**Product**

A clamp that holds two burettes upright on one laboratory stand, one on each side of the rod.

**Who needs it and why**

School and teaching laboratories run titrations in pairs. Users hold the glass in one hand, so the other must work the clamp. They must also read the scale without moving the burette.

**Holding the burettes**

- Barrels of 9 to 20 mm, each side released independently.
- Barrel centres at least 160 mm apart, leaving room for two flasks.
- Barrel parallel to the stand rod within 1°.
- A dry barrel resists a 5 N downward pull.
- Nothing hard touches the glass, and nothing crosses the front of the scale.

**Fitting the stand**

- Rods of 10 to 13 mm, entered from the side.
- Carries 30 N down the rod when locked by hand, without tools.

**Use**

- One hand opens a side: span no more than 130 mm, force no more than 20 N at full opening.
- 10,000 openings a side.
- Survives 25 N from each finger with a side held fully open.
- Users can replace worn contact surfaces without tools.

**Size and surroundings**

- At most 280 × 140 mm seen from the front when closed, to fit the storage tray.
- Mass at most 300 g.
- 5 to 60 °C, with splashes. Wiped with water, mild detergent or 70% ethanol. No autoclaving.

**Business**

- 20,000 a year.
- Factory cost at most €6, with tooling spread over five years.
- Processes and suppliers are open.

# The design

## What the glass and the hand ask for

A full 100 ml burette weighs about 3 N, so the 5 N pull governs the grip. The smallest barrel matters most, because a spring is weakest there. The largest barrel and full opening govern finger force. A single loaded side, with a 20 mm barrel, puts 3 N × 96 mm = 290 N mm on the rod lock, so the lock needs length along the rod.

Parallelism sets the contact spacing. Two contacts within a 33 mm bar stand about 25 mm apart, where a 1 mm error tilts the glass 2.3°. At 110 mm the same error gives 0.5°. The body is therefore an H, with fixed posts at (±81, ±55) mm from its middle.

## Opening a jaw with one hand

| Option | At the brief's limits | Verdict |
|---|---|---|
| Screw-closed fingers | 9 to 20 mm takes 11 turns at 1 mm pitch | Slow, while the other hand holds glass |
| Leaf clips, 50 × 10 × 0.8 mm steel | Ebt³/4L³ = 2.1 N/mm; 11 N on 9 mm becomes 34 N on 20 mm | The glass must force the clip open |
| Four levers on four pivots | Four springs, sleeves, washers and screws | Works, but doubles the pivot hardware |
| Two levers sharing each pivot and spring | Two of each | Chosen, for cost |

Each moving post stands 58 mm from its pivot. Swinging 37° toward the bar's centre line carries it 23 mm outward. The open channel then passes a 24 mm barrel.

The inner edges of both arms point through the pivot at 38°, and the arms lie at the same level. They would meet at 38°, so a peg on the body stops each lever's tail at 37°.

## One spring, two levers

The spring has 2 mm wire and, fitted with the jaws shut, a 19.5 mm mean coil and 6.4 turns. Its rate is 7.06 N mm per degree, with 55° of preload.

- **On 9 mm glass:** each lever stands open about 8°. 7.06 × (55 + 16) = 501 N mm; over 44 mm this gives 11 N a jaw.
- **On 20 mm glass:** about 25° a lever gives 23 N a jaw.
- **Fully open:** 7.06 × (55 + 74) = 911 N mm. At the finger crook, 70 mm out, this is 13 N.
- **Wire stress:** 32 × 911/(π × 2³) = 1,160 MPa, against a static limit of 0.7 × 1,980 = 1,386 MPa. With a curvature factor of 1.08, each opening cycles it from about 535 to 1,260 MPa; that fatigue life is not yet worked out.

Sharing has a price: opening one lever also loads the other.

## A straight bearing on a tapered casting

A cast stud needs draft. At 1.2° over 18.5 mm it loses 0.39 mm a side, so levers running on it would rock. A straight stainless sleeve, 11.95 mm outside, covers the stud, and the levers turn on it in 12 mm reamed bores.

The sleeve is 19.5 mm long and stands 1 mm past the stud. The end screw therefore clamps washer, sleeve and shoulder together. The levers keep three gaps of 0.15 mm and stay free however tight the screw is, provided the bores and hub ends are masked: one powder coat of about 0.07 mm would jam a bore, and two would nearly fill a gap.

The inner lever has a shallow hub and the outer a deep cup behind it. Together they enclose the spring. Wound up, the coil is about 15.5 mm long in 16.2 mm of room.

With 25 N at the crook, bending in the 3 mm arm is about 30 MPa; A380 yields at about 160 MPa. If the other lever is shut, the spring takes 649 of the 1,752 N mm. The rest reaches the peg at a 15.7 mm arm, as 70 N.

## Gripping the stand rod

A closed ring would have to pass over the top of the rod. An open hook with a 15 mm mouth goes on sideways. A central M6 screw pushes the rod into a 90° V.

The V is split into two cheeks spanning about 25 mm, with the screw between them, so the rod cannot rock. One shaving stroke through both cheeks removes the casting draft and aligns the flanks.

With 1 N m of hand torque the screw gives about 1,000/(0.2 × 6) = 830 N. Even without the web that joins them, the cheeks carry it 13 mm off line at about 45 MPa, under a third of yield. The thread has 12 mm of depth in the boss.

## Soft contacts that locate the glass

The fixed sleeves have waists, which set the barrel's front-to-back position. The moving sleeves taper toward a round tip, so glass enters easily from the front. Both stretch 0.7 mm over ribbed posts and are meant to pull off for replacement.

## Materials and processes at 20,000 a year

| Piece | Per clamp | Material | Process and its demands |
|---|---|---|---|
| Body | 1 | Aluminium A380 | Die cast; 2 mm walls, hollow back, draft, two slides for the hook; V shaved, holes tapped, powder coated |
| Inner and outer levers | 2 of each | Aluminium A380 | Die cast in a two-part die; post, tab and hub along the pull; bores reamed, powder coated with bores and hub ends masked |
| Torsion spring | 2 | Spring steel, zinc plated | Wire coiled with two straight legs |
| Pivot sleeve | 2 | Stainless steel 304 | Turned from tube; chamfered ends |
| Fixed and moving sleeves | 4 of each | TPE | Injection moulded in a split cavity on a core pin |

Die casting puts the hook, posts, studs and stops into one body, without joining operations. Machining that shape from solid would waste most of the block. Zinc would cast well, but it is 2.4 times as dense. About 175 g of aluminium castings would become some 420 g, over the whole mass limit.

The remaining pieces are bought:

- one M6 × 25 spade-head thumbscrew
- two M4 × 10 stainless screws with locking patches
- two 4.3 × 16 × 1.5 mm stainless washers

## Winding the jaws before they meet the body

1. Put a greased pivot sleeve and a spring into the inner lever.
2. Start the outer lever on the sleeve, with the free spring leg in its groove. Turn it 55°, past the inner lever's catch, and push it home. The catch holds the pair wound.
3. Pinch each pair slightly and drop it over its stud from behind, then fit the washer and screw.
4. Push on the soft sleeves from the front.
5. Run in the thumbscrew.

## Check against the brief

| Target | Verdict |
|---|---|
| Barrels 9 to 20 mm, independent sides | Met; passes 24 mm, with a separate spring at each end |
| Centres at least 160 mm apart | Met; about 182 mm with 9 mm barrels |
| Parallel within 1° | To be tested; 1 mm error between posts gives 0.5°, and 0.1 mm along the V adds 0.2° |
| 5 N pull | To be tested; four contacts at 11 N need friction of 0.11 |
| Soft contact, clear scale | Met; the fixed heads overlap one edge of the barrel by about 1.5 mm |
| Rods 10 to 13 mm, from the side | Met; the mouth is 15 mm, and the screw can run 3.9 mm past the face of a 10 mm rod |
| 30 N down the rod | To be tested; friction of 0.15 gives about 300 N |
| Hand span 130 mm | Met; 93 mm at the crooks, about 113 mm over the lips |
| Opening force 20 N | Met; about 14 N with 5% pivot friction |
| 10,000 openings | To be tested, once spring fatigue has been calculated |
| 25 N from each finger, fully open | To be tested; about 30 MPa in arm and peg |
| Contacts replaced without tools | Not shown; measure the force to pull each sleeve off by hand |
| 280 × 140 mm closed | Met; about 253 × 125 mm |
| 300 g | To be tested; estimated at 245 g |
| Temperature, splashes and wiping | To be tested, especially TPE in ethanol |
| €6 | Not costed; served by the one-piece body, shared springs and stock screws. Needs prices for parts, coating and assembly, with tooling over 100,000 clamps |

Several limits remain. Open tabs extend the length to about 295 mm. A 16 mm rod will not enter the hook. Friction alone holds both rod and glass, so worn sleeves need replacing; how much wear still holds 5 N is open. The thumbscrew comes out if it is backed right off; the buyer has yet to say whether it needs a retainer.

design.py (build123d, millimetres) builds the pieces and their assembly, and ends with product, the parts list, where each made piece names the folder of its shop programs. Its other words: bodies: what moves as one, the first standing still; joins: how the copies of a body hold; joints: a tree, each at 0 in the pose drawn; stops: copies that meet at the end of a range; springs: their two ends; order: each copy with the way it comes from, and how far; show: about six seconds of the product at work; stands: false if it is held, hung or bolted down; mounted: what a wall, door or bench holds; comes_out: pulls right out; carries: the load of its use; yearly: how many are made in a year; spec: the ratings, loads, sizes and flows of such a product.

FILE: design.py
"""Double burette clamp. Pieces are drawn with x along the bar, y along the stand rod and z toward the user."""
from math import atan2, degrees, pi, radians, sin, sqrt, tan

from build123d import *


DRAFT, CORE_DRAFT, DEEP_DRAFT, EDGE_R, ROOT_R = 2, 3, 1.5, 0.6, 0.5
UPRIGHT = (Align.CENTER, Align.CENTER, Align.MIN)

# Body; z = 0 is the back of its rim
POST = Vector(81, 55)
BAR_HALF, CORNER_R, SWEEP_X, SWEEP_R = 16.7, 7, 51.5, 33
ARM_LEAN, END_LEAN = 15, 10
RIDGE_Z, ROOF_SLOPE, RELIEF_Z = 10.3, 5.4, 4.2
SEAT_Z, SEAT_H, BOSS_D, BOSS_Z = 6.3, 2.3, 13, 12
WALL = 2
POST_D, POST_TOP, POST_CORE_D, POST_CORE_Z = 7, 21, 4, 11
KNURLS, KNURL_R, KNURL_H, KNURL_L = 6, 0.9, 0.3, 11
RIB_TOP = RIDGE_Z - WALL + 0.3
END_TOP = POST + Vector(CORNER_R, 0).rotate(Axis.Z, -END_LEAN)
END_X = END_TOP.X - END_TOP.Y * tan(radians(END_LEAN))

HOOK_LIP, HOOK_HALF, HOOK_DEPTH, HOOK_DRAFT, TOE_R = 7.5, 12.7, 29.5, 1, 5
ROD_D, VEE_Z, VEE_R, VEE_STOCK, VEE_RUN_OUT, LIP_Z = 12.7, -21.7, 4.5, 0.6, 0.2, -16
HOOK_BACK, HEEL_R, THROAT_X, THROAT_R, CHANNEL_Z = -19.5, 12, -7.2, 7, -1
WINDOW_HALF, WEB_X, HOOK_WEB, NUT_D, TIE_W = 6.2, -10.5, 4, 11.5, 8
FEED_X = HOOK_BACK + HOOK_WEB / 2

# Pivot: a steel sleeve, clamped over a cast stud between its shoulder and a washer
PIVOT_X, SWING = 63, 37
BORE_D, JOURNAL_D, JOURNAL_BORE, LEAD_IN, END_PLAY = 12, 11.95, 9, 0.4, 0.15
STUD_D, STUD_L, STUD_DRAFT, SHOULDER_D = 8.8, 18.5, 1.2, 16
PIVOT_THREAD, PIVOT_PITCH, PIVOT_SCREW_L, PIVOT_TAP_L, PIVOT_DRILL_L = 4, 0.7, 10, 11, 13  # ISO 7045 M4 x 10
WASHER_D, WASHER_BORE, WASHER_T = 16, 4.3, 1.5  # fender washer M4

# Levers, shut, about their pivot; z = 0 is the back of the arm
ARM_ANGLE, ARM_W, ARM_T, SPUR_L, NOTCH_L, BAY_R = 38, 8.5, 3, 39.2, 35, 13  # the arm's inner edge runs through the pivot
PAD_R, PAD_Z, PAD_SETBACK = 6.6, 5.3, 3.5
JAW = END_TOP + Vector(PAD_R, -PAD_SETBACK).rotate(Axis.Z, -END_LEAN) - Vector(PIVOT_X, 0)  # the pad rests on the end wall
TAB_FOOT, TAB_KNEE, TAB_TIP, TAB_LIP, TAB_CROOK, TAB_ROOT = TAB = [
    Vector(41.5, 40.3), Vector(54.3, 42.5), Vector(63.8, 55.4), Vector(61.6, 56.9), Vector(52.8, 46.1), Vector(40.5, 45)]
TAB_H, TAB_RADII = 10, (1.1, 8, 1.1, 1.1, 4, 1.1)
HUB_R, CUP_R, CUP_H, HUB_GAP = 13.3, 15.3, 7.8, 2
HUB_H, HUB_LOW, HUB_PLAY, HUB_BLEND_R, FLARE_L, FLARE_W = 6.2, 3.5, 0.6, 4, 26, 11.2
CUP_DEPTH, FLOOR, POCKET_R, ARBOR_D, GUSSET_LEAN = 13, 1.5, 11.7, 15, 15
CATCH_L, CATCH_W = 12, 4
SKIRT_Z = HUB_PLAY - HUB_GAP

# Torsion spring, as fitted with the jaws shut; wide open it bears 1160 MPa, under 0.6 of the wire's 1980
WIRE, COIL_R, COIL_PITCH, FULL_TURNS, PRELOAD = 2, 9.75, 2.04, 6, 55
LEG_L, LEG_ANGLE, LEG_PLAY = 12, 72, 0.2
COIL_ANGLE = FULL_TURNS * 360 + 2 * LEG_ANGLE
COIL_H = COIL_PITCH * COIL_ANGLE / 360
SPRING_Z = (HUB_H - CUP_DEPTH - COIL_H) / 2
LEG_TIP = Vector(COIL_R, -LEG_L).rotate(Axis.Z, -LEG_ANGLE)
WIRE_MODULUS = 206000
SPRING_RATE = radians(WIRE_MODULUS * pi * WIRE**4 / 64 / (COIL_R * radians(COIL_ANGLE) + 2 * LEG_L / 3))  # N mm a degree

# Each lever's tail holds a spring leg, and meets a peg of the body when the jaw is wide open
TAIL_L, TAIL_R, PEG_R, PEG_Z, BRACE_W, BRACE_Z = 13.5, 3, 3, -5, 14, 7
TAIL_OPEN = Vector(COIL_R, -TAIL_L).rotate(Axis.Z, -LEG_ANGLE - SWING)
PEG_X = PIVOT_X + TAIL_OPEN.X - sqrt((TAIL_R + PEG_R) ** 2 - TAIL_OPEN.Y**2)
SHOULDER_Z = HUB_H + END_PLAY
JOURNAL_Z = -CUP_DEPTH - END_PLAY
JOURNAL_L, STUD_Z = SHOULDER_Z - JOURNAL_Z, SHOULDER_Z - STUD_L

# Sleeves
SLEEVE_TOP, SEAM_W, SEAM_H = 25, 0.4, 0.1
FOOT_R, WAIST_R, WAIST_Z, HEAD_R, HEAD_Z, CROWN = 6.8, 5.3, 10, 7.2, 15.5, 1
MOVING_R, MOVING_TOP_R, MOVING_TIP_R = 5.5, 4.3, 3.3
STRETCH, TIP_GAP = 0.7, 0.3

# Thumbscrew, a stock M6 x 25 with a ribbed spade head; z = 0 is the foot of the paddle
SCREW_Z, SCREW_TURN = 13.5, 73
SCREW_D, SCREW_PITCH, SCREW_L, NECK_D, NECK_L, TIP_CHAMFER = 6, 1, 25, 4.7, 1.5, 0.8
PADDLE_W, PADDLE_H, PADDLE_T, PADDLE_WAIST, PADDLE_SQUASH = 19, 17, 7, 1.7, 0.55
RIBS, RIB_R, RIB_H, RIB_PITCH = 3, 0.55, 0.3, 1.2


def drafted(depth, angle=DRAFT):
    """How far a wall leans over its depth."""
    return depth * tan(radians(angle))


def along_arm(length, across=0):
    return Vector(length, across).rotate(Axis.Z, ARM_ANGLE)


def rounded_polygon(*corners):
    """A polygon from (point, radius) pairs."""
    with BuildSketch() as polygon:
        Polygon(*(point for point, _ in corners), align=None)
        for point, r in corners:
            if r:
                fillet(polygon.vertices().sort_by_distance(point)[0], r)
    return polygon.sketch


def post(d, height):
    with BuildPart() as part:
        Cone(d / 2, d / 2 - drafted(height, DEEP_DRAFT), height, align=UPRIGHT)
        fillet(part.edges().sort_by(Axis.Z)[-1], 2)
    return part.part


def knurl():
    with BuildPart() as ribs, PolarLocations(POST_D / 2 + KNURL_H - KNURL_R, KNURLS):  # they bite into the sleeve
        Cone(KNURL_R, KNURL_R - drafted(KNURL_L, DEEP_DRAFT), KNURL_L, align=UPRIGHT)
    return ribs.part


def post_core():
    with BuildPart() as core:
        Cone(POST_CORE_D / 2, POST_CORE_D / 2 - drafted(POST_CORE_Z, CORE_DRAFT), POST_CORE_Z, align=UPRIGHT)
        fillet(core.edges().sort_by(Axis.Z)[-1], 1)
    return core.part


def body_outline(inset):
    inward = Vector(-1, 0).rotate(Axis.Z, -ARM_LEAN)
    arm_top = POST + inward * CORNER_R
    with BuildSketch() as outline:
        with BuildLine():
            Polyline((SWEEP_X, BAR_HALF), (0, BAR_HALF), (0, 0), (END_X, 0), END_TOP)
            ThreePointArc(END_TOP, POST + (0, CORNER_R), arm_top)
            TangentArc(arm_top, (SWEEP_X, BAR_HALF), tangent=inward.rotate(Axis.Z, 90))
        make_face()
        fillet(outline.vertices().sort_by_distance((SWEEP_X, BAR_HALF))[0], SWEEP_R)
        mirror(about=Plane.XZ)
        mirror(about=Plane.YZ)
        fillet(outline.vertices().filter_by_position(Axis.Y, -1, 1), 8)
        if inset:
            offset(amount=-inset)
    return outline.face()


def plate(inset=0):
    """The outline raised to two slopes that meet in a ridge along the bar; with inset, the room inside it."""
    ridge_z, span = RIDGE_Z - inset, POST.Y + 2 * CORNER_R
    eaves_z = ridge_z - drafted(span, ROOF_SLOPE)
    with BuildPart() as part:
        extrude(body_outline(inset), ridge_z + 1, dir=(0, 0, 1))
        draft(part.faces().filter_by(Plane.XY, reverse=True), Plane.XY, DRAFT)
        with BuildSketch(Plane.YZ) as gable:
            Polygon((-span, -1), (span, -1), (span, eaves_z), (0, ridge_z), (-span, eaves_z), align=None)
            fillet(gable.vertices().sort_by(Axis.Y)[-1], 3)
        extrude(amount=2 * POST.X, both=True, mode=Mode.INTERSECT)
        fillet([edge for edge in part.edges() if edge.bounding_box().min.Z > 1], 0.8 if inset else EDGE_R)
    return part.part


def lever_reliefs():
    """The end walls are cut back, so that the arms swing under them and the hubs turn behind them."""
    near, far = (along_arm(length, ARM_W + 0.7) + (PIVOT_X, 0) for length in (10, NOTCH_L))
    with BuildPart() as reliefs:
        with BuildSketch():
            Polygon((near.X, -near.Y), (far.X, -far.Y), far, near, align=None)
            mirror(about=Plane.YZ)
        extrude(amount=RELIEF_Z, taper=CORE_DRAFT)
        with BuildSketch(), GridLocations(2 * PIVOT_X, 0, 2, 1):
            Circle(HUB_R + HUB_PLAY)
        extrude(amount=HUB_H + HUB_PLAY, taper=DRAFT)
    return reliefs.part


def rod_channel():
    """The V through one cheek as it is cast, open to the side."""
    start, mouth_x, apex_z = Plane.XZ.offset(WINDOW_HALF - 0.5), HOOK_LIP + 2.5, VEE_Z + VEE_STOCK
    with BuildPart() as channel:
        with BuildSketch(start):
            add(rounded_polygon(((THROAT_X, CHANNEL_Z), VEE_R), ((THROAT_X, apex_z - THROAT_X), THROAT_R), ((0, apex_z), VEE_R),
                                ((LIP_Z - apex_z, LIP_Z), 2), ((mouth_x, LIP_Z), 2), ((mouth_x, CHANNEL_Z), 2)))
        extrude(amount=HOOK_HALF, dir=start.z_dir)
        draft(channel.faces().filter_by(start, reverse=True), start, -DRAFT)
    return channel.part


def rod_seat():
    """The section to which both cheeks are shaved in one stroke, so that the rod lies along the whole of each flank."""
    throat_x, top_z = THROAT_X + VEE_RUN_OUT, CHANNEL_Z - VEE_R
    return rounded_polygon(((throat_x, top_z), 0), ((throat_x, VEE_Z - throat_x), THROAT_R), ((0, VEE_Z), VEE_R),
                           ((HOOK_LIP, VEE_Z + HOOK_LIP), 0), ((HOOK_LIP, top_z), 0))


def window_plan():
    with BuildSketch() as plan, Locations((WEB_X + HOOK_WEB / 2, 0)):  # the room between the cheeks
        RectangleRounded(HOOK_LIP - HOOK_BACK, 2 * WINDOW_HALF, 1.5, align=(Align.MIN, Align.CENTER))
    return plan.sketch


def hook_window():
    with BuildPart() as window:
        extrude(window_plan(), -HOOK_DEPTH - 1)
        draft(window.faces().filter_by(Plane.XY, reverse=True), Plane.XY, DEEP_DRAFT)
    return window.part


def hook():
    """Two V cheeks on a web; the screw presses between them, so the rod cannot rock."""
    with BuildPart() as part:
        with BuildSketch(Plane.XZ):
            add(rounded_polygon(((HOOK_BACK, 0), 0), ((HOOK_BACK + drafted(HOOK_DEPTH, HOOK_DRAFT), -HOOK_DEPTH), HEEL_R),
                                ((HOOK_LIP - 2, -HOOK_DEPTH), TOE_R), ((HOOK_LIP - 0.5, LIP_Z), 0), ((HOOK_LIP, 0), 0)))
        extrude(amount=BAR_HALF, both=True)
        with BuildSketch(Plane.YZ):
            Trapezoid(2 * HOOK_HALF, HOOK_DEPTH + 1, 90 - HOOK_DRAFT, rotation=180, align=(Align.CENTER, Align.MIN))
        extrude(amount=HOOK_DEPTH, both=True, mode=Mode.INTERSECT)
        add(window := hook_window(), mode=Mode.SUBTRACT)
        mirror(window, Plane.YZ.offset(WEB_X), mode=Mode.SUBTRACT)
        add(channel := rod_channel(), mode=Mode.SUBTRACT)
        mirror(channel, Plane.XZ, mode=Mode.SUBTRACT)
    return part.part


def hook_roots():
    with BuildPart() as roots:  # ribs from the hook to the plate, with the threaded boss tied between them
        with BuildSketch() as plan:
            with Locations((HOOK_BACK, 0)):
                Rectangle(HOOK_LIP - HOOK_BACK, 2 * HOOK_HALF, align=(Align.MIN, Align.CENTER))
            with Locations((FEED_X, 0)):  # out to the rim, where the metal enters
                Rectangle(HOOK_WEB, 2 * BAR_HALF - WALL)
            add(window := window_plan(), mode=Mode.SUBTRACT)
            mirror(window, Plane.YZ.offset(WEB_X), mode=Mode.SUBTRACT)
            Rectangle(TIE_W, 2 * HOOK_HALF)
            Circle(NUT_D / 2)
            fillet(plan.vertices().filter_by_position(Axis.X, -TIE_W / 2 - 0.1, TIE_W / 2 + 0.1), 0.9)
        extrude(amount=RIB_TOP)
        draft(roots.faces().filter_by(Plane.XY, reverse=True), Plane.XY, -DRAFT)
    return roots.part


def make_body(cut=True):
    """Without cut: the casting, before its V is shaved and its threads are tapped."""
    corners = [(x * POST.X, y * POST.Y) for x in (-1, 1) for y in (-1, 1)]
    with BuildPart() as body:
        add(plate())
        with BuildSketch(Plane.XY.offset(SEAT_Z - SEAT_H)), Locations(corners):  # level seats for the sleeves
            Circle(FOOT_R)
        extrude(amount=SEAT_H, taper=DRAFT)
        with Locations((0, 0, SEAT_Z)), Locations(corners):
            add([post(POST_D, POST_TOP - SEAT_Z), knurl()])
        with BuildSketch(Plane.XY.offset(RIB_TOP)):
            Circle(BOSS_D / 2)
        extrude(amount=BOSS_Z - RIB_TOP, taper=DRAFT)
        fillet(body.edges(Select.LAST).sort_by(Axis.Z)[-1], EDGE_R)
        add(plate(WALL), mode=Mode.SUBTRACT)  # hollow back
        with Locations(corners):
            add(post_core(), mode=Mode.SUBTRACT)
        add(lever_reliefs(), mode=Mode.SUBTRACT)
        add(hook_roots())
        fillet([edge for edge in body.edges(Select.LAST) if edge.bounding_box().min.Z > 1 and edge.is_interior], ROOT_R)
        add(hook())
        for x, r, z in ((PEG_X, PEG_R + drafted(PEG_Z), PEG_Z), (PIVOT_X, SHOULDER_D / 2, SHOULDER_Z)):
            with BuildSketch(Plane.XY.offset(z)), GridLocations(2 * x, 0, 2, 1):
                Circle(r)
            extrude(amount=RIB_TOP - z, taper=-DRAFT)
        with BuildSketch(Plane.XY.offset(BRACE_Z)), GridLocations(PIVOT_X + PEG_X, 0, 2, 1):  # ties peg to pivot
            SlotCenterToCenter(PIVOT_X - PEG_X, BRACE_W)
        extrude(amount=RIB_TOP - BRACE_Z, taper=-20)
        with BuildSketch(Plane.XY.offset(SHOULDER_Z)), GridLocations(2 * PIVOT_X, 0, 2, 1):
            Circle(STUD_D / 2)
        extrude(amount=-STUD_L, taper=STUD_DRAFT)
        if cut:
            extrude(Plane.XZ * rod_seat(), BAR_HALF, both=True, mode=Mode.SUBTRACT)
            with Locations((0, 0, BOSS_Z)):
                Hole(SCREW_D / 2)
            with Locations(Plane((0, 0, STUD_Z), (1, 0, 0), (0, 0, -1))), GridLocations(2 * PIVOT_X, 0, 2, 1):
                CounterBoreHole((PIVOT_THREAD - PIVOT_PITCH) / 2, PIVOT_THREAD / 2, PIVOT_TAP_L, PIVOT_DRILL_L)
    return body.part


def lever_arm():
    """Flat arm with its finger tab, pad and post."""
    spur = along_arm(SPUR_L)
    with BuildPart() as flat:
        with BuildSketch():
            add(rounded_polygon(((0, 0), 0), (spur, 1), ((spur.X, TAB_FOOT.Y - 1.5), BAY_R), (TAB_FOOT + (3, 0.7), 0),
                                (TAB_ROOT + (3, 0.1), 0), ((JAW.X + PAD_R, TAB_ROOT.Y - 0.3), 2.5), (JAW + (PAD_R - 0.5, 0), 0),
                                (JAW - (PAD_R - 0.3, 0), 0), (along_arm(NOTCH_L, ARM_W), 1), (along_arm(FLARE_L, ARM_W), 20),
                                (along_arm(0, FLARE_W), 0)))
        extrude(amount=ARM_T, taper=DRAFT)
        fillet(flat.edges().group_by(Axis.Z)[-1], EDGE_R)
    with BuildPart() as arm:
        extrude(rounded_polygon(*zip(TAB, TAB_RADII)), TAB_H, taper=DEEP_DRAFT)
        fillet(arm.edges().group_by(Axis.Z)[-1], EDGE_R)
        with BuildSketch(), Locations(JAW):
            Circle(PAD_R)
        extrude(amount=PAD_Z, taper=DRAFT)
        fillet(arm.edges(Select.LAST).sort_by(Axis.Z)[-1], EDGE_R)
        add(flat)
        with Locations(JAW + (0, 0, PAD_Z)):
            add(post(POST_D, POST_TOP - PAD_Z))
        fillet(arm.edges(Select.LAST).sort_by(Axis.Z)[0], ROOT_R)
        with Locations(JAW):
            add(Pos(Z=PAD_Z) * knurl())
            add(post_core(), mode=Mode.SUBTRACT)
    return arm.part


def arm_root(length):
    return rounded_polygon(((0, 0), 0), (along_arm(length), 0), (along_arm(length, ARM_W), 0), (along_arm(0, FLARE_W), 0))


def along_leg(length, r, shift=0):
    """A strip of half-width r along the rear spring leg."""
    with BuildSketch() as strip, Locations(Rot(Z=-LEG_ANGLE) * Pos(COIL_R - shift, -length / 2)):
        SlotCenterToCenter(length, 2 * r, rotation=90)
    return strip.sketch


def spring_pocket(depth):
    with BuildPart() as groove:  # the leg bears on its outer wall
        extrude(along_leg(LEG_L, WIRE / 2 + LEG_PLAY + drafted(depth - 1, CORE_DRAFT), LEG_PLAY), depth, taper=CORE_DRAFT)
        fillet(groove.edges().group_by(Axis.Z)[-1], ROOT_R)
    with BuildPart() as pocket:  # room for the coil round an arbor
        with BuildSketch(Plane.XZ):
            add(rounded_polygon(((ARBOR_D / 2, 0), 0), ((POCKET_R + drafted(depth, CORE_DRAFT), 0), 0), ((POCKET_R, depth), 1),
                                ((ARBOR_D / 2 + drafted(depth), depth), 1)))
        revolve()
        add(groove)
    return pocket.part


def catch_plan():
    """A finger just behind the other lever's arm; it keeps the pair wound while it is off the body."""
    back_angle = ARM_ANGLE - degrees(atan2(FLARE_W - ARM_W, FLARE_L))
    root = Vector(0, -FLARE_W - HUB_PLAY - CATCH_W / 2).rotate(Axis.Z, -ARM_ANGLE)
    with BuildSketch() as plan, Locations(Pos(root) * Rot(Z=-back_angle) * Pos(CATCH_L / 2, 0)):
        SlotCenterToCenter(CATCH_L, CATCH_W)
    return plan.sketch


def hub_pocket():
    return Pos(Z=SKIRT_Z) * spring_pocket(HUB_H - FLOOR - SKIRT_Z)


def make_inner_lever(bored=True):
    with BuildPart() as lever:
        with BuildSketch() as hub:
            Circle(HUB_R)
            add(along_leg(TAIL_L, TAIL_R))
            fillet(hub.vertices().sort_by_distance(Vector(COIL_R - TAIL_R, -POCKET_R).rotate(Axis.Z, -LEG_ANGLE))[0], 1.2)
        extrude(amount=HUB_H)
        draft(lever.faces().filter_by(Plane.XY, reverse=True), Plane.XY, DRAFT)
        extrude(hub.sketch, SKIRT_Z, taper=DRAFT)  # a skirt keeps splashes off the spring
        with BuildSketch() as root:  # low enough to turn under the end wall
            Circle(HUB_R - 0.5)
            add(arm_root(HUB_R + HUB_BLEND_R))
            fillet(root.vertices().sort_by_distance(along_arm(HUB_R))[0], HUB_BLEND_R)
        extrude(amount=HUB_LOW, taper=DRAFT)
        with BuildSketch(Plane.XY.offset(SKIRT_Z)):  # the arbor reaches back to the cup's
            Circle(ARBOR_D / 2)
        extrude(amount=END_PLAY - HUB_PLAY, taper=CORE_DRAFT)
        extrude(catch_plan(), ARM_T, dir=(0, 0, 1), taper=DRAFT)
        add(lever_arm())
        add(hub_pocket(), mode=Mode.SUBTRACT)
        if bored:
            Hole(BORE_D / 2)
        mirror(about=Plane.XZ, mode=Mode.REPLACE)
    return lever.part


def cup_pocket():
    return Pos(Z=-HUB_GAP) * spring_pocket(CUP_DEPTH - FLOOR - HUB_GAP).mirror(Plane.XY)


def make_outer_lever(bored=True):
    rim = Plane.XY.offset(-HUB_GAP)
    with BuildPart() as lever:
        with BuildSketch():  # gusset from the arm to the cup; its sides lean in from the edges of the arm
            add(arm_root(FLARE_L))
        extrude(amount=-CUP_H, taper=GUSSET_LEAN)
        Cone(HUB_R, FLARE_L - 1, CUP_H, align=(Align.CENTER, Align.CENTER, Align.MAX), mode=Mode.INTERSECT)
        add(lever_arm())
        with BuildSketch(rim):  # clears the inner lever's hub and blend
            Circle(HUB_R + HUB_PLAY)
            with Locations(along_arm(HUB_R - 1, -1.5)):
                Circle(HUB_BLEND_R)
        extrude(amount=HUB_GAP + ARM_T, taper=-CORE_DRAFT, mode=Mode.SUBTRACT)
        with BuildSketch(Plane.XZ):  # the cone at its back stands a little out from under the cup
            Polygon((0, -CUP_DEPTH), (POCKET_R, -CUP_DEPTH), (CUP_R - drafted(CUP_H), -CUP_H), (CUP_R, -HUB_GAP), (0, -HUB_GAP), align=None)
        revolve()
        extrude(rim * along_leg(TAIL_L, TAIL_R), HUB_GAP - CUP_DEPTH, taper=DRAFT)
        add(cup_pocket(), mode=Mode.SUBTRACT)
        if bored:
            Hole(BORE_D / 2)
    return lever.part


def make_torsion_spring():
    with BuildPart() as spring:
        with BuildLine():
            Helix(COIL_PITCH, COIL_H, COIL_R)
        with BuildSketch(Plane.XZ), Locations((COIL_R, 0)):
            Circle(WIRE / 2)
        sweep(is_frenet=True)
        for end in spring.faces().sort_by(SortBy.AREA)[:2]:
            extrude(end, LEG_L)
    return spring.part


def make_pivot_sleeve():
    with BuildPart() as journal:
        Cylinder(JOURNAL_D / 2, JOURNAL_L, align=UPRIGHT)
        chamfer(journal.edges().filter_by(GeomType.CIRCLE), LEAD_IN)
        Hole(JOURNAL_BORE / 2)
    return journal.part


def sleeve_bore(seat_z):
    return post(POST_D - STRETCH, POST_TOP - seat_z + TIP_GAP)


def sleeve(profile, seat_z, seam_top):
    """A cap turned from its half profile, with the seam of its split mould."""
    with BuildPart() as cap:
        with BuildSketch(Plane.XZ):
            add(profile)
        revolve()
        with BuildSketch(Plane.XZ):
            add(profile)
            mirror(about=Plane.YZ)
            offset(amount=SEAM_H, kind=Kind.INTERSECTION)
            Rectangle(3 * HEAD_R, seam_top, align=(Align.CENTER, Align.MIN), mode=Mode.INTERSECT)
        extrude(amount=SEAM_W / 2, both=True)
        add(sleeve_bore(seat_z), mode=Mode.SUBTRACT)
    return cap.part


def make_fixed_sleeve():
    top = SLEEVE_TOP - SEAT_Z
    waist, brow = (WAIST_R, WAIST_Z), (HEAD_R, top - CROWN)
    with BuildSketch() as profile:
        with BuildLine():
            Polyline((0, top), (0, 0), (FOOT_R, 0))
            TangentArc((FOOT_R, 0), waist, tangent=(0.15, 1))
            Polyline(waist, (HEAD_R - 0.3, HEAD_Z), (HEAD_R, HEAD_Z), brow)
            TangentArc((0, top), brow, tangent=(1, 0))
        make_face()
        for corner, r in ((waist, 3), (brow, 2.4)):
            fillet(profile.vertices().sort_by_distance(corner)[0], r)
    return sleeve(profile.sketch, SEAT_Z, HEAD_Z)


def make_moving_sleeve():
    top = SLEEVE_TOP - PAD_Z
    profile = rounded_polygon(((0, 0), 0), ((MOVING_R, 0), 0), ((MOVING_TOP_R, top), MOVING_TIP_R), ((0, top), 0))
    return sleeve(profile, PAD_Z, SLEEVE_TOP)


def make_thumbscrew():
    middle, ear, ear_h = PADDLE_H / 2, PADDLE_W / 2, 1.3
    r, neck, tip = SCREW_D / 2, NECK_D / 2, -SCREW_L
    with BuildPart() as screw:
        with BuildSketch(Plane.XY.offset(middle)):  # a lemon-shaped head, squeezed flat
            with BuildLine():
                crown = CenterArc((0, 0), middle, 35, 110)
                Polyline(crown @ 1, (-ear, ear_h), (-ear, 0), (ear, 0), (ear, ear_h), crown @ 0)
            make_face()
        revolve(axis=Axis((0, 0, middle), (1, 0, 0)))
        scale(by=(1, PADDLE_SQUASH, 1), about=(0, 0, 0))
        with BuildSketch(Plane.YZ):  # hollow faces with ribs across them
            with BuildLine():
                hollow = ThreePointArc((PADDLE_T / 2, -1), (PADDLE_WAIST / 2, middle), (PADDLE_T / 2, PADDLE_H + 1))
                Polyline(hollow @ 1, (0, PADDLE_H + 1), (0, -1), hollow @ 0)
            make_face()
            with Locations((PADDLE_WAIST / 2 + RIB_H - RIB_R, middle)), GridLocations(0, RIB_PITCH, 1, RIBS):
                Circle(RIB_R)
            mirror(about=Plane.YZ)
        extrude(amount=PADDLE_W, both=True, mode=Mode.INTERSECT)
        with BuildSketch(Plane.XZ):
            Polygon((0, tip), (r - TIP_CHAMFER, tip), (r, tip + TIP_CHAMFER), (r, neck - r - NECK_L), (neck, -NECK_L), (neck, 1.5), (0, 3),
                    align=None)
        revolve()
    return screw.part


def make_pivot_screw():
    with BuildPart() as screw:
        Cylinder(PIVOT_THREAD, 3.1, align=UPRIGHT)
        fillet(screw.edges().sort_by(Axis.Z)[-1], 1.6)
        with BuildSketch(screw.faces().sort_by(Axis.Z)[-1]):  # cross recess
            Rectangle(4.2, 0.9)
            Rectangle(0.9, 4.2)
        extrude(amount=-2, mode=Mode.SUBTRACT)
        Cylinder(PIVOT_THREAD / 2, PIVOT_SCREW_L, rotation=(180, 0, 0), align=UPRIGHT)
    return screw.part


def make_washer():
    with BuildPart() as washer:
        Cylinder(WASHER_D / 2, WASHER_T, align=UPRIGHT)
        Hole(WASHER_BORE / 2)
    return washer.part


TILT = degrees(atan2(HOOK_DEPTH, POST.Y + CORNER_R - HOOK_HALF + drafted(HOOK_DEPTH, HOOK_DRAFT)))
POSE = Pos(Z=(POST.Y + CORNER_R) * sin(radians(TILT))) * Rot(X=TILT)
ENDS = [POSE * Rot(Z=turn) * Pos(PIVOT_X, 0) for turn in (0, 180)]


def spot(place, *point):
    return list((place * Pos(*point)).position)


def way(x, y, z):
    return list(Vector(x, y, z).rotate(Axis.X, TILT))


if __name__ == "__main__":
    inner, outer, spring, journal = make_inner_lever(), make_outer_lever(), make_torsion_spring(), make_pivot_sleeve()
    fixed, moving, washer, screw = make_fixed_sleeve(), make_moving_sleeve(), make_washer(), make_pivot_screw()
    assembly = Compound(children=[
        POSE * make_body(),  # Body-1
        *[end * inner for end in ENDS],  # Inner lever
        *[end * outer for end in ENDS],  # Outer lever
        *[end * Pos(Z=SPRING_Z) * Rot(Z=-LEG_ANGLE) * spring for end in ENDS],  # Torsion spring
        *[end * Pos(Z=JOURNAL_Z) * journal for end in ENDS],  # Pivot sleeve
        *[end * Pos(POST.X - PIVOT_X, side * POST.Y, SEAT_Z) * fixed for end in ENDS for side in (-1, 1)],  # Fixed sleeve
        *[end * Pos(JAW.X, side * JAW.Y, PAD_Z) * moving for end in ENDS for side in (-1, 1)],  # Moving sleeve
        *[end * Pos(Z=JOURNAL_Z - WASHER_T) * washer for end in ENDS],  # Washer
        *[end * Pos(Z=JOURNAL_Z - WASHER_T) * Rot(X=180) * screw for end in ENDS],  # Pivot screw, thread lock
        POSE * Pos(Z=SCREW_Z) * Rot(Z=SCREW_TURN) * make_thumbscrew(),  # Thumbscrew-1
    ])

FRONT, BACK, DOWN_ROD = way(0, 0, 1), way(0, 0, -1), way(0, -1, 0)
LEVERS = [  # joint, its end, its side of the bar there, lever, sleeve
    ("right lower jaw", ENDS[0], -1, "Inner lever-1", "Moving sleeve-1"),
    ("right upper jaw", ENDS[0], 1, "Outer lever-1", "Moving sleeve-2"),
    ("left upper jaw", ENDS[1], -1, "Inner lever-2", "Moving sleeve-3"),
    ("left lower jaw", ENDS[1], 1, "Outer lever-2", "Moving sleeve-4"),
]
CASTING = {"material": "aluminium A380", "finish": "#0a32b4 paint"}
STAINLESS = {"material": "stainless steel 304", "finish": "stainless steel"}
CELSIUS = [5, 60]
VINYL = {"material": "TPE", "finish": "black rubber"}

# Thumbscrew in degrees: run home, clear of the rod, off its thread, touching the rod, and tight on it
ROD_Z = VEE_Z + ROD_D / sqrt(2)
SCREW_HOME, SCREW_CLEAR, SCREW_OFF = -2 * 360, 9 * 360, 24 * 360
SCREW_ON_ROD = round(360 * (ROD_Z + ROD_D / 2 - SCREW_Z + SCREW_L) / SCREW_PITCH)
SCREW_TIGHT = SCREW_ON_ROD - 30
TURN_SCREW = {"joint": "rod lock", "grip": "Thumbscrew-1", "at": spot(POSE, 0, 0, SCREW_Z + PADDLE_H / 2), "hold": "Body-1", "source": "worked"}
THREAD = ["Thumbscrew-1", "Body-1"]

BURETTE_D, ON_GLASS = 13, 13.5  # a 50 ml burette, and how far each lever stands open on it
PIVOT_DRAG, ON_STOP = 0.05, 2  # friction as a share of the spring's force; newtons more when a tab is pressed home
TABS = [{"joint": name, "grip": lever, "at": spot(end, TAB_CROOK.X, side * TAB_CROOK.Y, TAB_H / 2), "hold": "Body-1",
         "by": ["Torsion spring-1", [lever, "Pivot sleeve-1"]], "source": "worked"} for name, end, side, lever, _ in LEVERS[:2]]


def tab_act(words, tab, start, end, other):
    """One tab moves while the other stands at its angle: the spring that they share is wound by both."""
    share = 1 + PIVOT_DRAG if end > start else PIVOT_DRAG - 1
    points = [(start, 0), (end - 0.5, 0), (end, ON_STOP)] if end == SWING else [(start, 0), (end, 0)]
    curve = [[angle, round(share * SPRING_RATE * (PRELOAD + other + angle) / TAB_CROOK.length + more, 1)] for angle, more in points]
    return {"act": words, **tab, "from": start, "to": end, "curve": curve}


product = {
    "name": "Double burette clamp",
    "yearly": 20000,
    "pieces": {
        "Body": {"folder": "body", **CASTING,
                 "threads": [{"male": False, "d": SCREW_D, "pitch": SCREW_PITCH, "from": [0, 0, BOSS_Z], "to": [0, 0, 0]}]},
        "Inner lever": {"folder": "inner_lever", **CASTING},
        "Outer lever": {"folder": "outer_lever", **CASTING},
        "Torsion spring": {"folder": "torsion_spring", "material": "spring steel", "finish": "zinc steel"},  # music wire, EN 10270-1 DH
        "Pivot sleeve": {"folder": "pivot_sleeve", **STAINLESS},
        "Fixed sleeve": {"folder": "fixed_sleeve", **VINYL},
        "Moving sleeve": {"folder": "moving_sleeve", **VINYL},
        "Thumbscrew": {"bought": f"spade-head thumb screw M{SCREW_D} x {SCREW_L}, rolled thread, nickel plated", "material": "cold-heading steel C10C",
                       "finish": "chrome",
                       "threads": [{"male": True, "d": SCREW_D, "pitch": SCREW_PITCH, "from": [0, 0, -NECK_L], "to": [0, 0, -SCREW_L]}]},
        "Washer": {"bought": f"fender washer {WASHER_BORE} x {WASHER_D} x {WASHER_T}, A2", **STAINLESS},
        "Pivot screw, thread lock": {"bought": f"ISO7045 M{PIVOT_THREAD}x{PIVOT_SCREW_L} A2 with locking patch", **STAINLESS},
    },
    "bodies": {"body": ["Body-1"], "thumbscrew": ["Thumbscrew-1"], **{name: copies for name, _, _, *copies in LEVERS}},
    "joins": [*[[f"Fixed sleeve-{n}", "Body-1", "press"] for n in (1, 2, 3, 4)],  # stretched over the ribbed posts
              *[[cap, lever, "press"] for *_, lever, cap in LEVERS]],
    "joints": [
        *[{"name": name, "type": "hinge", "on": "body", "moves": name, "at": spot(end, 0, 0, 0), "axis": way(0, 0, -side),
           "range": [0, SWING]} for name, end, side, *_ in LEVERS],
        {"name": "rod lock", "type": "screw", "on": "body", "moves": "thumbscrew", "at": spot(POSE, 0, 0, BOSS_Z / 2), "axis": FRONT,
         "pitch": SCREW_PITCH, "range": [SCREW_HOME, SCREW_OFF], "comes_out": True},
    ],
    "stops": [*[{"joint": name, "at": angle, "between": [lever, "Body-1"]} for name, _, _, lever, _ in LEVERS for angle in (0, SWING)],
              {"joint": "rod lock", "at": SCREW_HOME, "between": THREAD}],
    "springs": [{"copy": f"Torsion spring-{n + 1}",
                 "from": [LEVERS[2 * n + 1][0], spot(end, LEG_TIP.X, LEG_TIP.Y, SPRING_Z)],
                 "to": [LEVERS[2 * n][0], spot(end, LEG_TIP.X, -LEG_TIP.Y, SPRING_Z + COIL_H)]} for n, end in enumerate(ENDS)],
    "order": [
        {"put": ["Body-1"]},
        *[step for n in (1, 2) for step in (  # each pair of levers is wound on its greased sleeve, then dropped over its stud
            {"group": f"jaws {n}", "steps": [{"put": [f"Inner lever-{n}"]},
                                             {"put": [f"Pivot sleeve-{n}"], "from": BACK, "travel": 15},
                                             {"put": [f"Torsion spring-{n}"], "from": BACK, "travel": 25},
                                             # short of home it takes the leg and is turned on the sleeve, past the catch
                                             {"put": [f"Outer lever-{n}"], "from": BACK, "travel": 40}]},
            {"put": [f"@jaws {n}"], "from": BACK, "travel": 35})],
        *[{"put": [f"{piece}-1", f"{piece}-2"], "from": BACK, "travel": 25} for piece in ("Washer", "Pivot screw, thread lock")],
        *[{"put": [f"{piece}-{n}" for n in (1, 2, 3, 4)], "from": FRONT, "travel": 25} for piece in ("Fixed sleeve", "Moving sleeve")],
        {"put": ["Thumbscrew-1"], "from": FRONT, "travel": 30},  # like the pivot screws, it is screwed in
    ],
    "show": [
        {"move": {"rod lock": 1080}, "seconds": 1.3},
        {"move": {"right lower jaw": SWING, "right upper jaw": SWING}, "seconds": 1},
        {"move": {"left lower jaw": SWING, "left upper jaw": SWING}, "seconds": 1},
        {"move": {"right lower jaw": 0, "right upper jaw": 0}, "seconds": 0.8},
        {"move": {"left lower jaw": 0, "left upper jaw": 0}, "seconds": 0.8},
        {"move": {"rod lock": 0}, "seconds": 1.2},
    ],
    "stands": False,  # in use it hangs on the stand's rod
    "mounted": ["Body-1"],  # held by friction alone, between the V and the thumbscrew
    "carries": [{"on": [f"{kind} sleeve-{n}" for kind in ("Fixed", "Moving") for n in pair], "newtons": 5, "way": DOWN_ROD}
                for pair in ((1, 2), (3, 4))],
    "spec": {
        "size": [254, None, None],
        "mates": [["Body-1", "rod 12"]],  # the V takes rods of 10 to 13; the jaws take barrels of 6 to 24, which no standard fixes
        "wetted": [],
        "meets": ["water", "ethanol"],
        "range_c": CELSIUS,
        "celsius": CELSIUS,
        "loads": [{"joint": "rod lock", "newton_metres": 1}, *[{"joint": name, "newtons": 25} for name, *_ in LEVERS]],
        "acts": [
            {"act": "back off thumbscrew", **TURN_SCREW, "from": 0, "to": SCREW_CLEAR, "by": [THREAD], "curve": [[0, 0.1], [SCREW_CLEAR, 0.1]]},
            {"act": "lift onto the stand rod", "mate": f"rod {ROD_D}", "grip": "Body-1", "at": spot(POSE, 0, 0, ROD_Z),
             "by": ["weight"], "curve": [[0, 2.4], [20, 2.4]], "source": "worked"},
            {"act": "tighten clamp screw on the rod", **TURN_SCREW, "from": SCREW_CLEAR, "to": SCREW_TIGHT,
             "by": [THREAD, "stand rod in the V"], "curve": [[SCREW_CLEAR, 0.1], [SCREW_ON_ROD, 0.1], [SCREW_TIGHT, 800]]},
            tab_act("spring clamp: pinch the lower tab", TABS[0], 0, SWING, other=0),
            tab_act("spring clamp: pinch the upper tab, the lower held open", TABS[1], 0, SWING, other=SWING),
            {"act": "lay the burette in the waists, or take it out", "mate": f"glass tube {BURETTE_D}", "grip": "Fixed sleeve-1", "hold": "Body-1",
             "at": spot(POSE, POST.X + WAIST_R, -POST.Y, SEAT_Z + WAIST_Z), "by": ["weight of the burette"],
             "curve": [[0, 1.5], [25, 1.5]], "source": "worked"},
            tab_act("let the upper jaw onto the glass, the lower held open", TABS[1], SWING, ON_GLASS, other=SWING),
            tab_act("let the lower jaw onto the glass", TABS[0], SWING, ON_GLASS, other=ON_GLASS),
            {"act": "loosen clamp screw", **TURN_SCREW, "from": SCREW_TIGHT, "to": SCREW_ON_ROD + 180,
             "by": [THREAD, "stand rod in the V"], "curve": [[SCREW_TIGHT, 600], [SCREW_ON_ROD, 0.1], [SCREW_ON_ROD + 180, 0.1]]},
        ],
    },
}
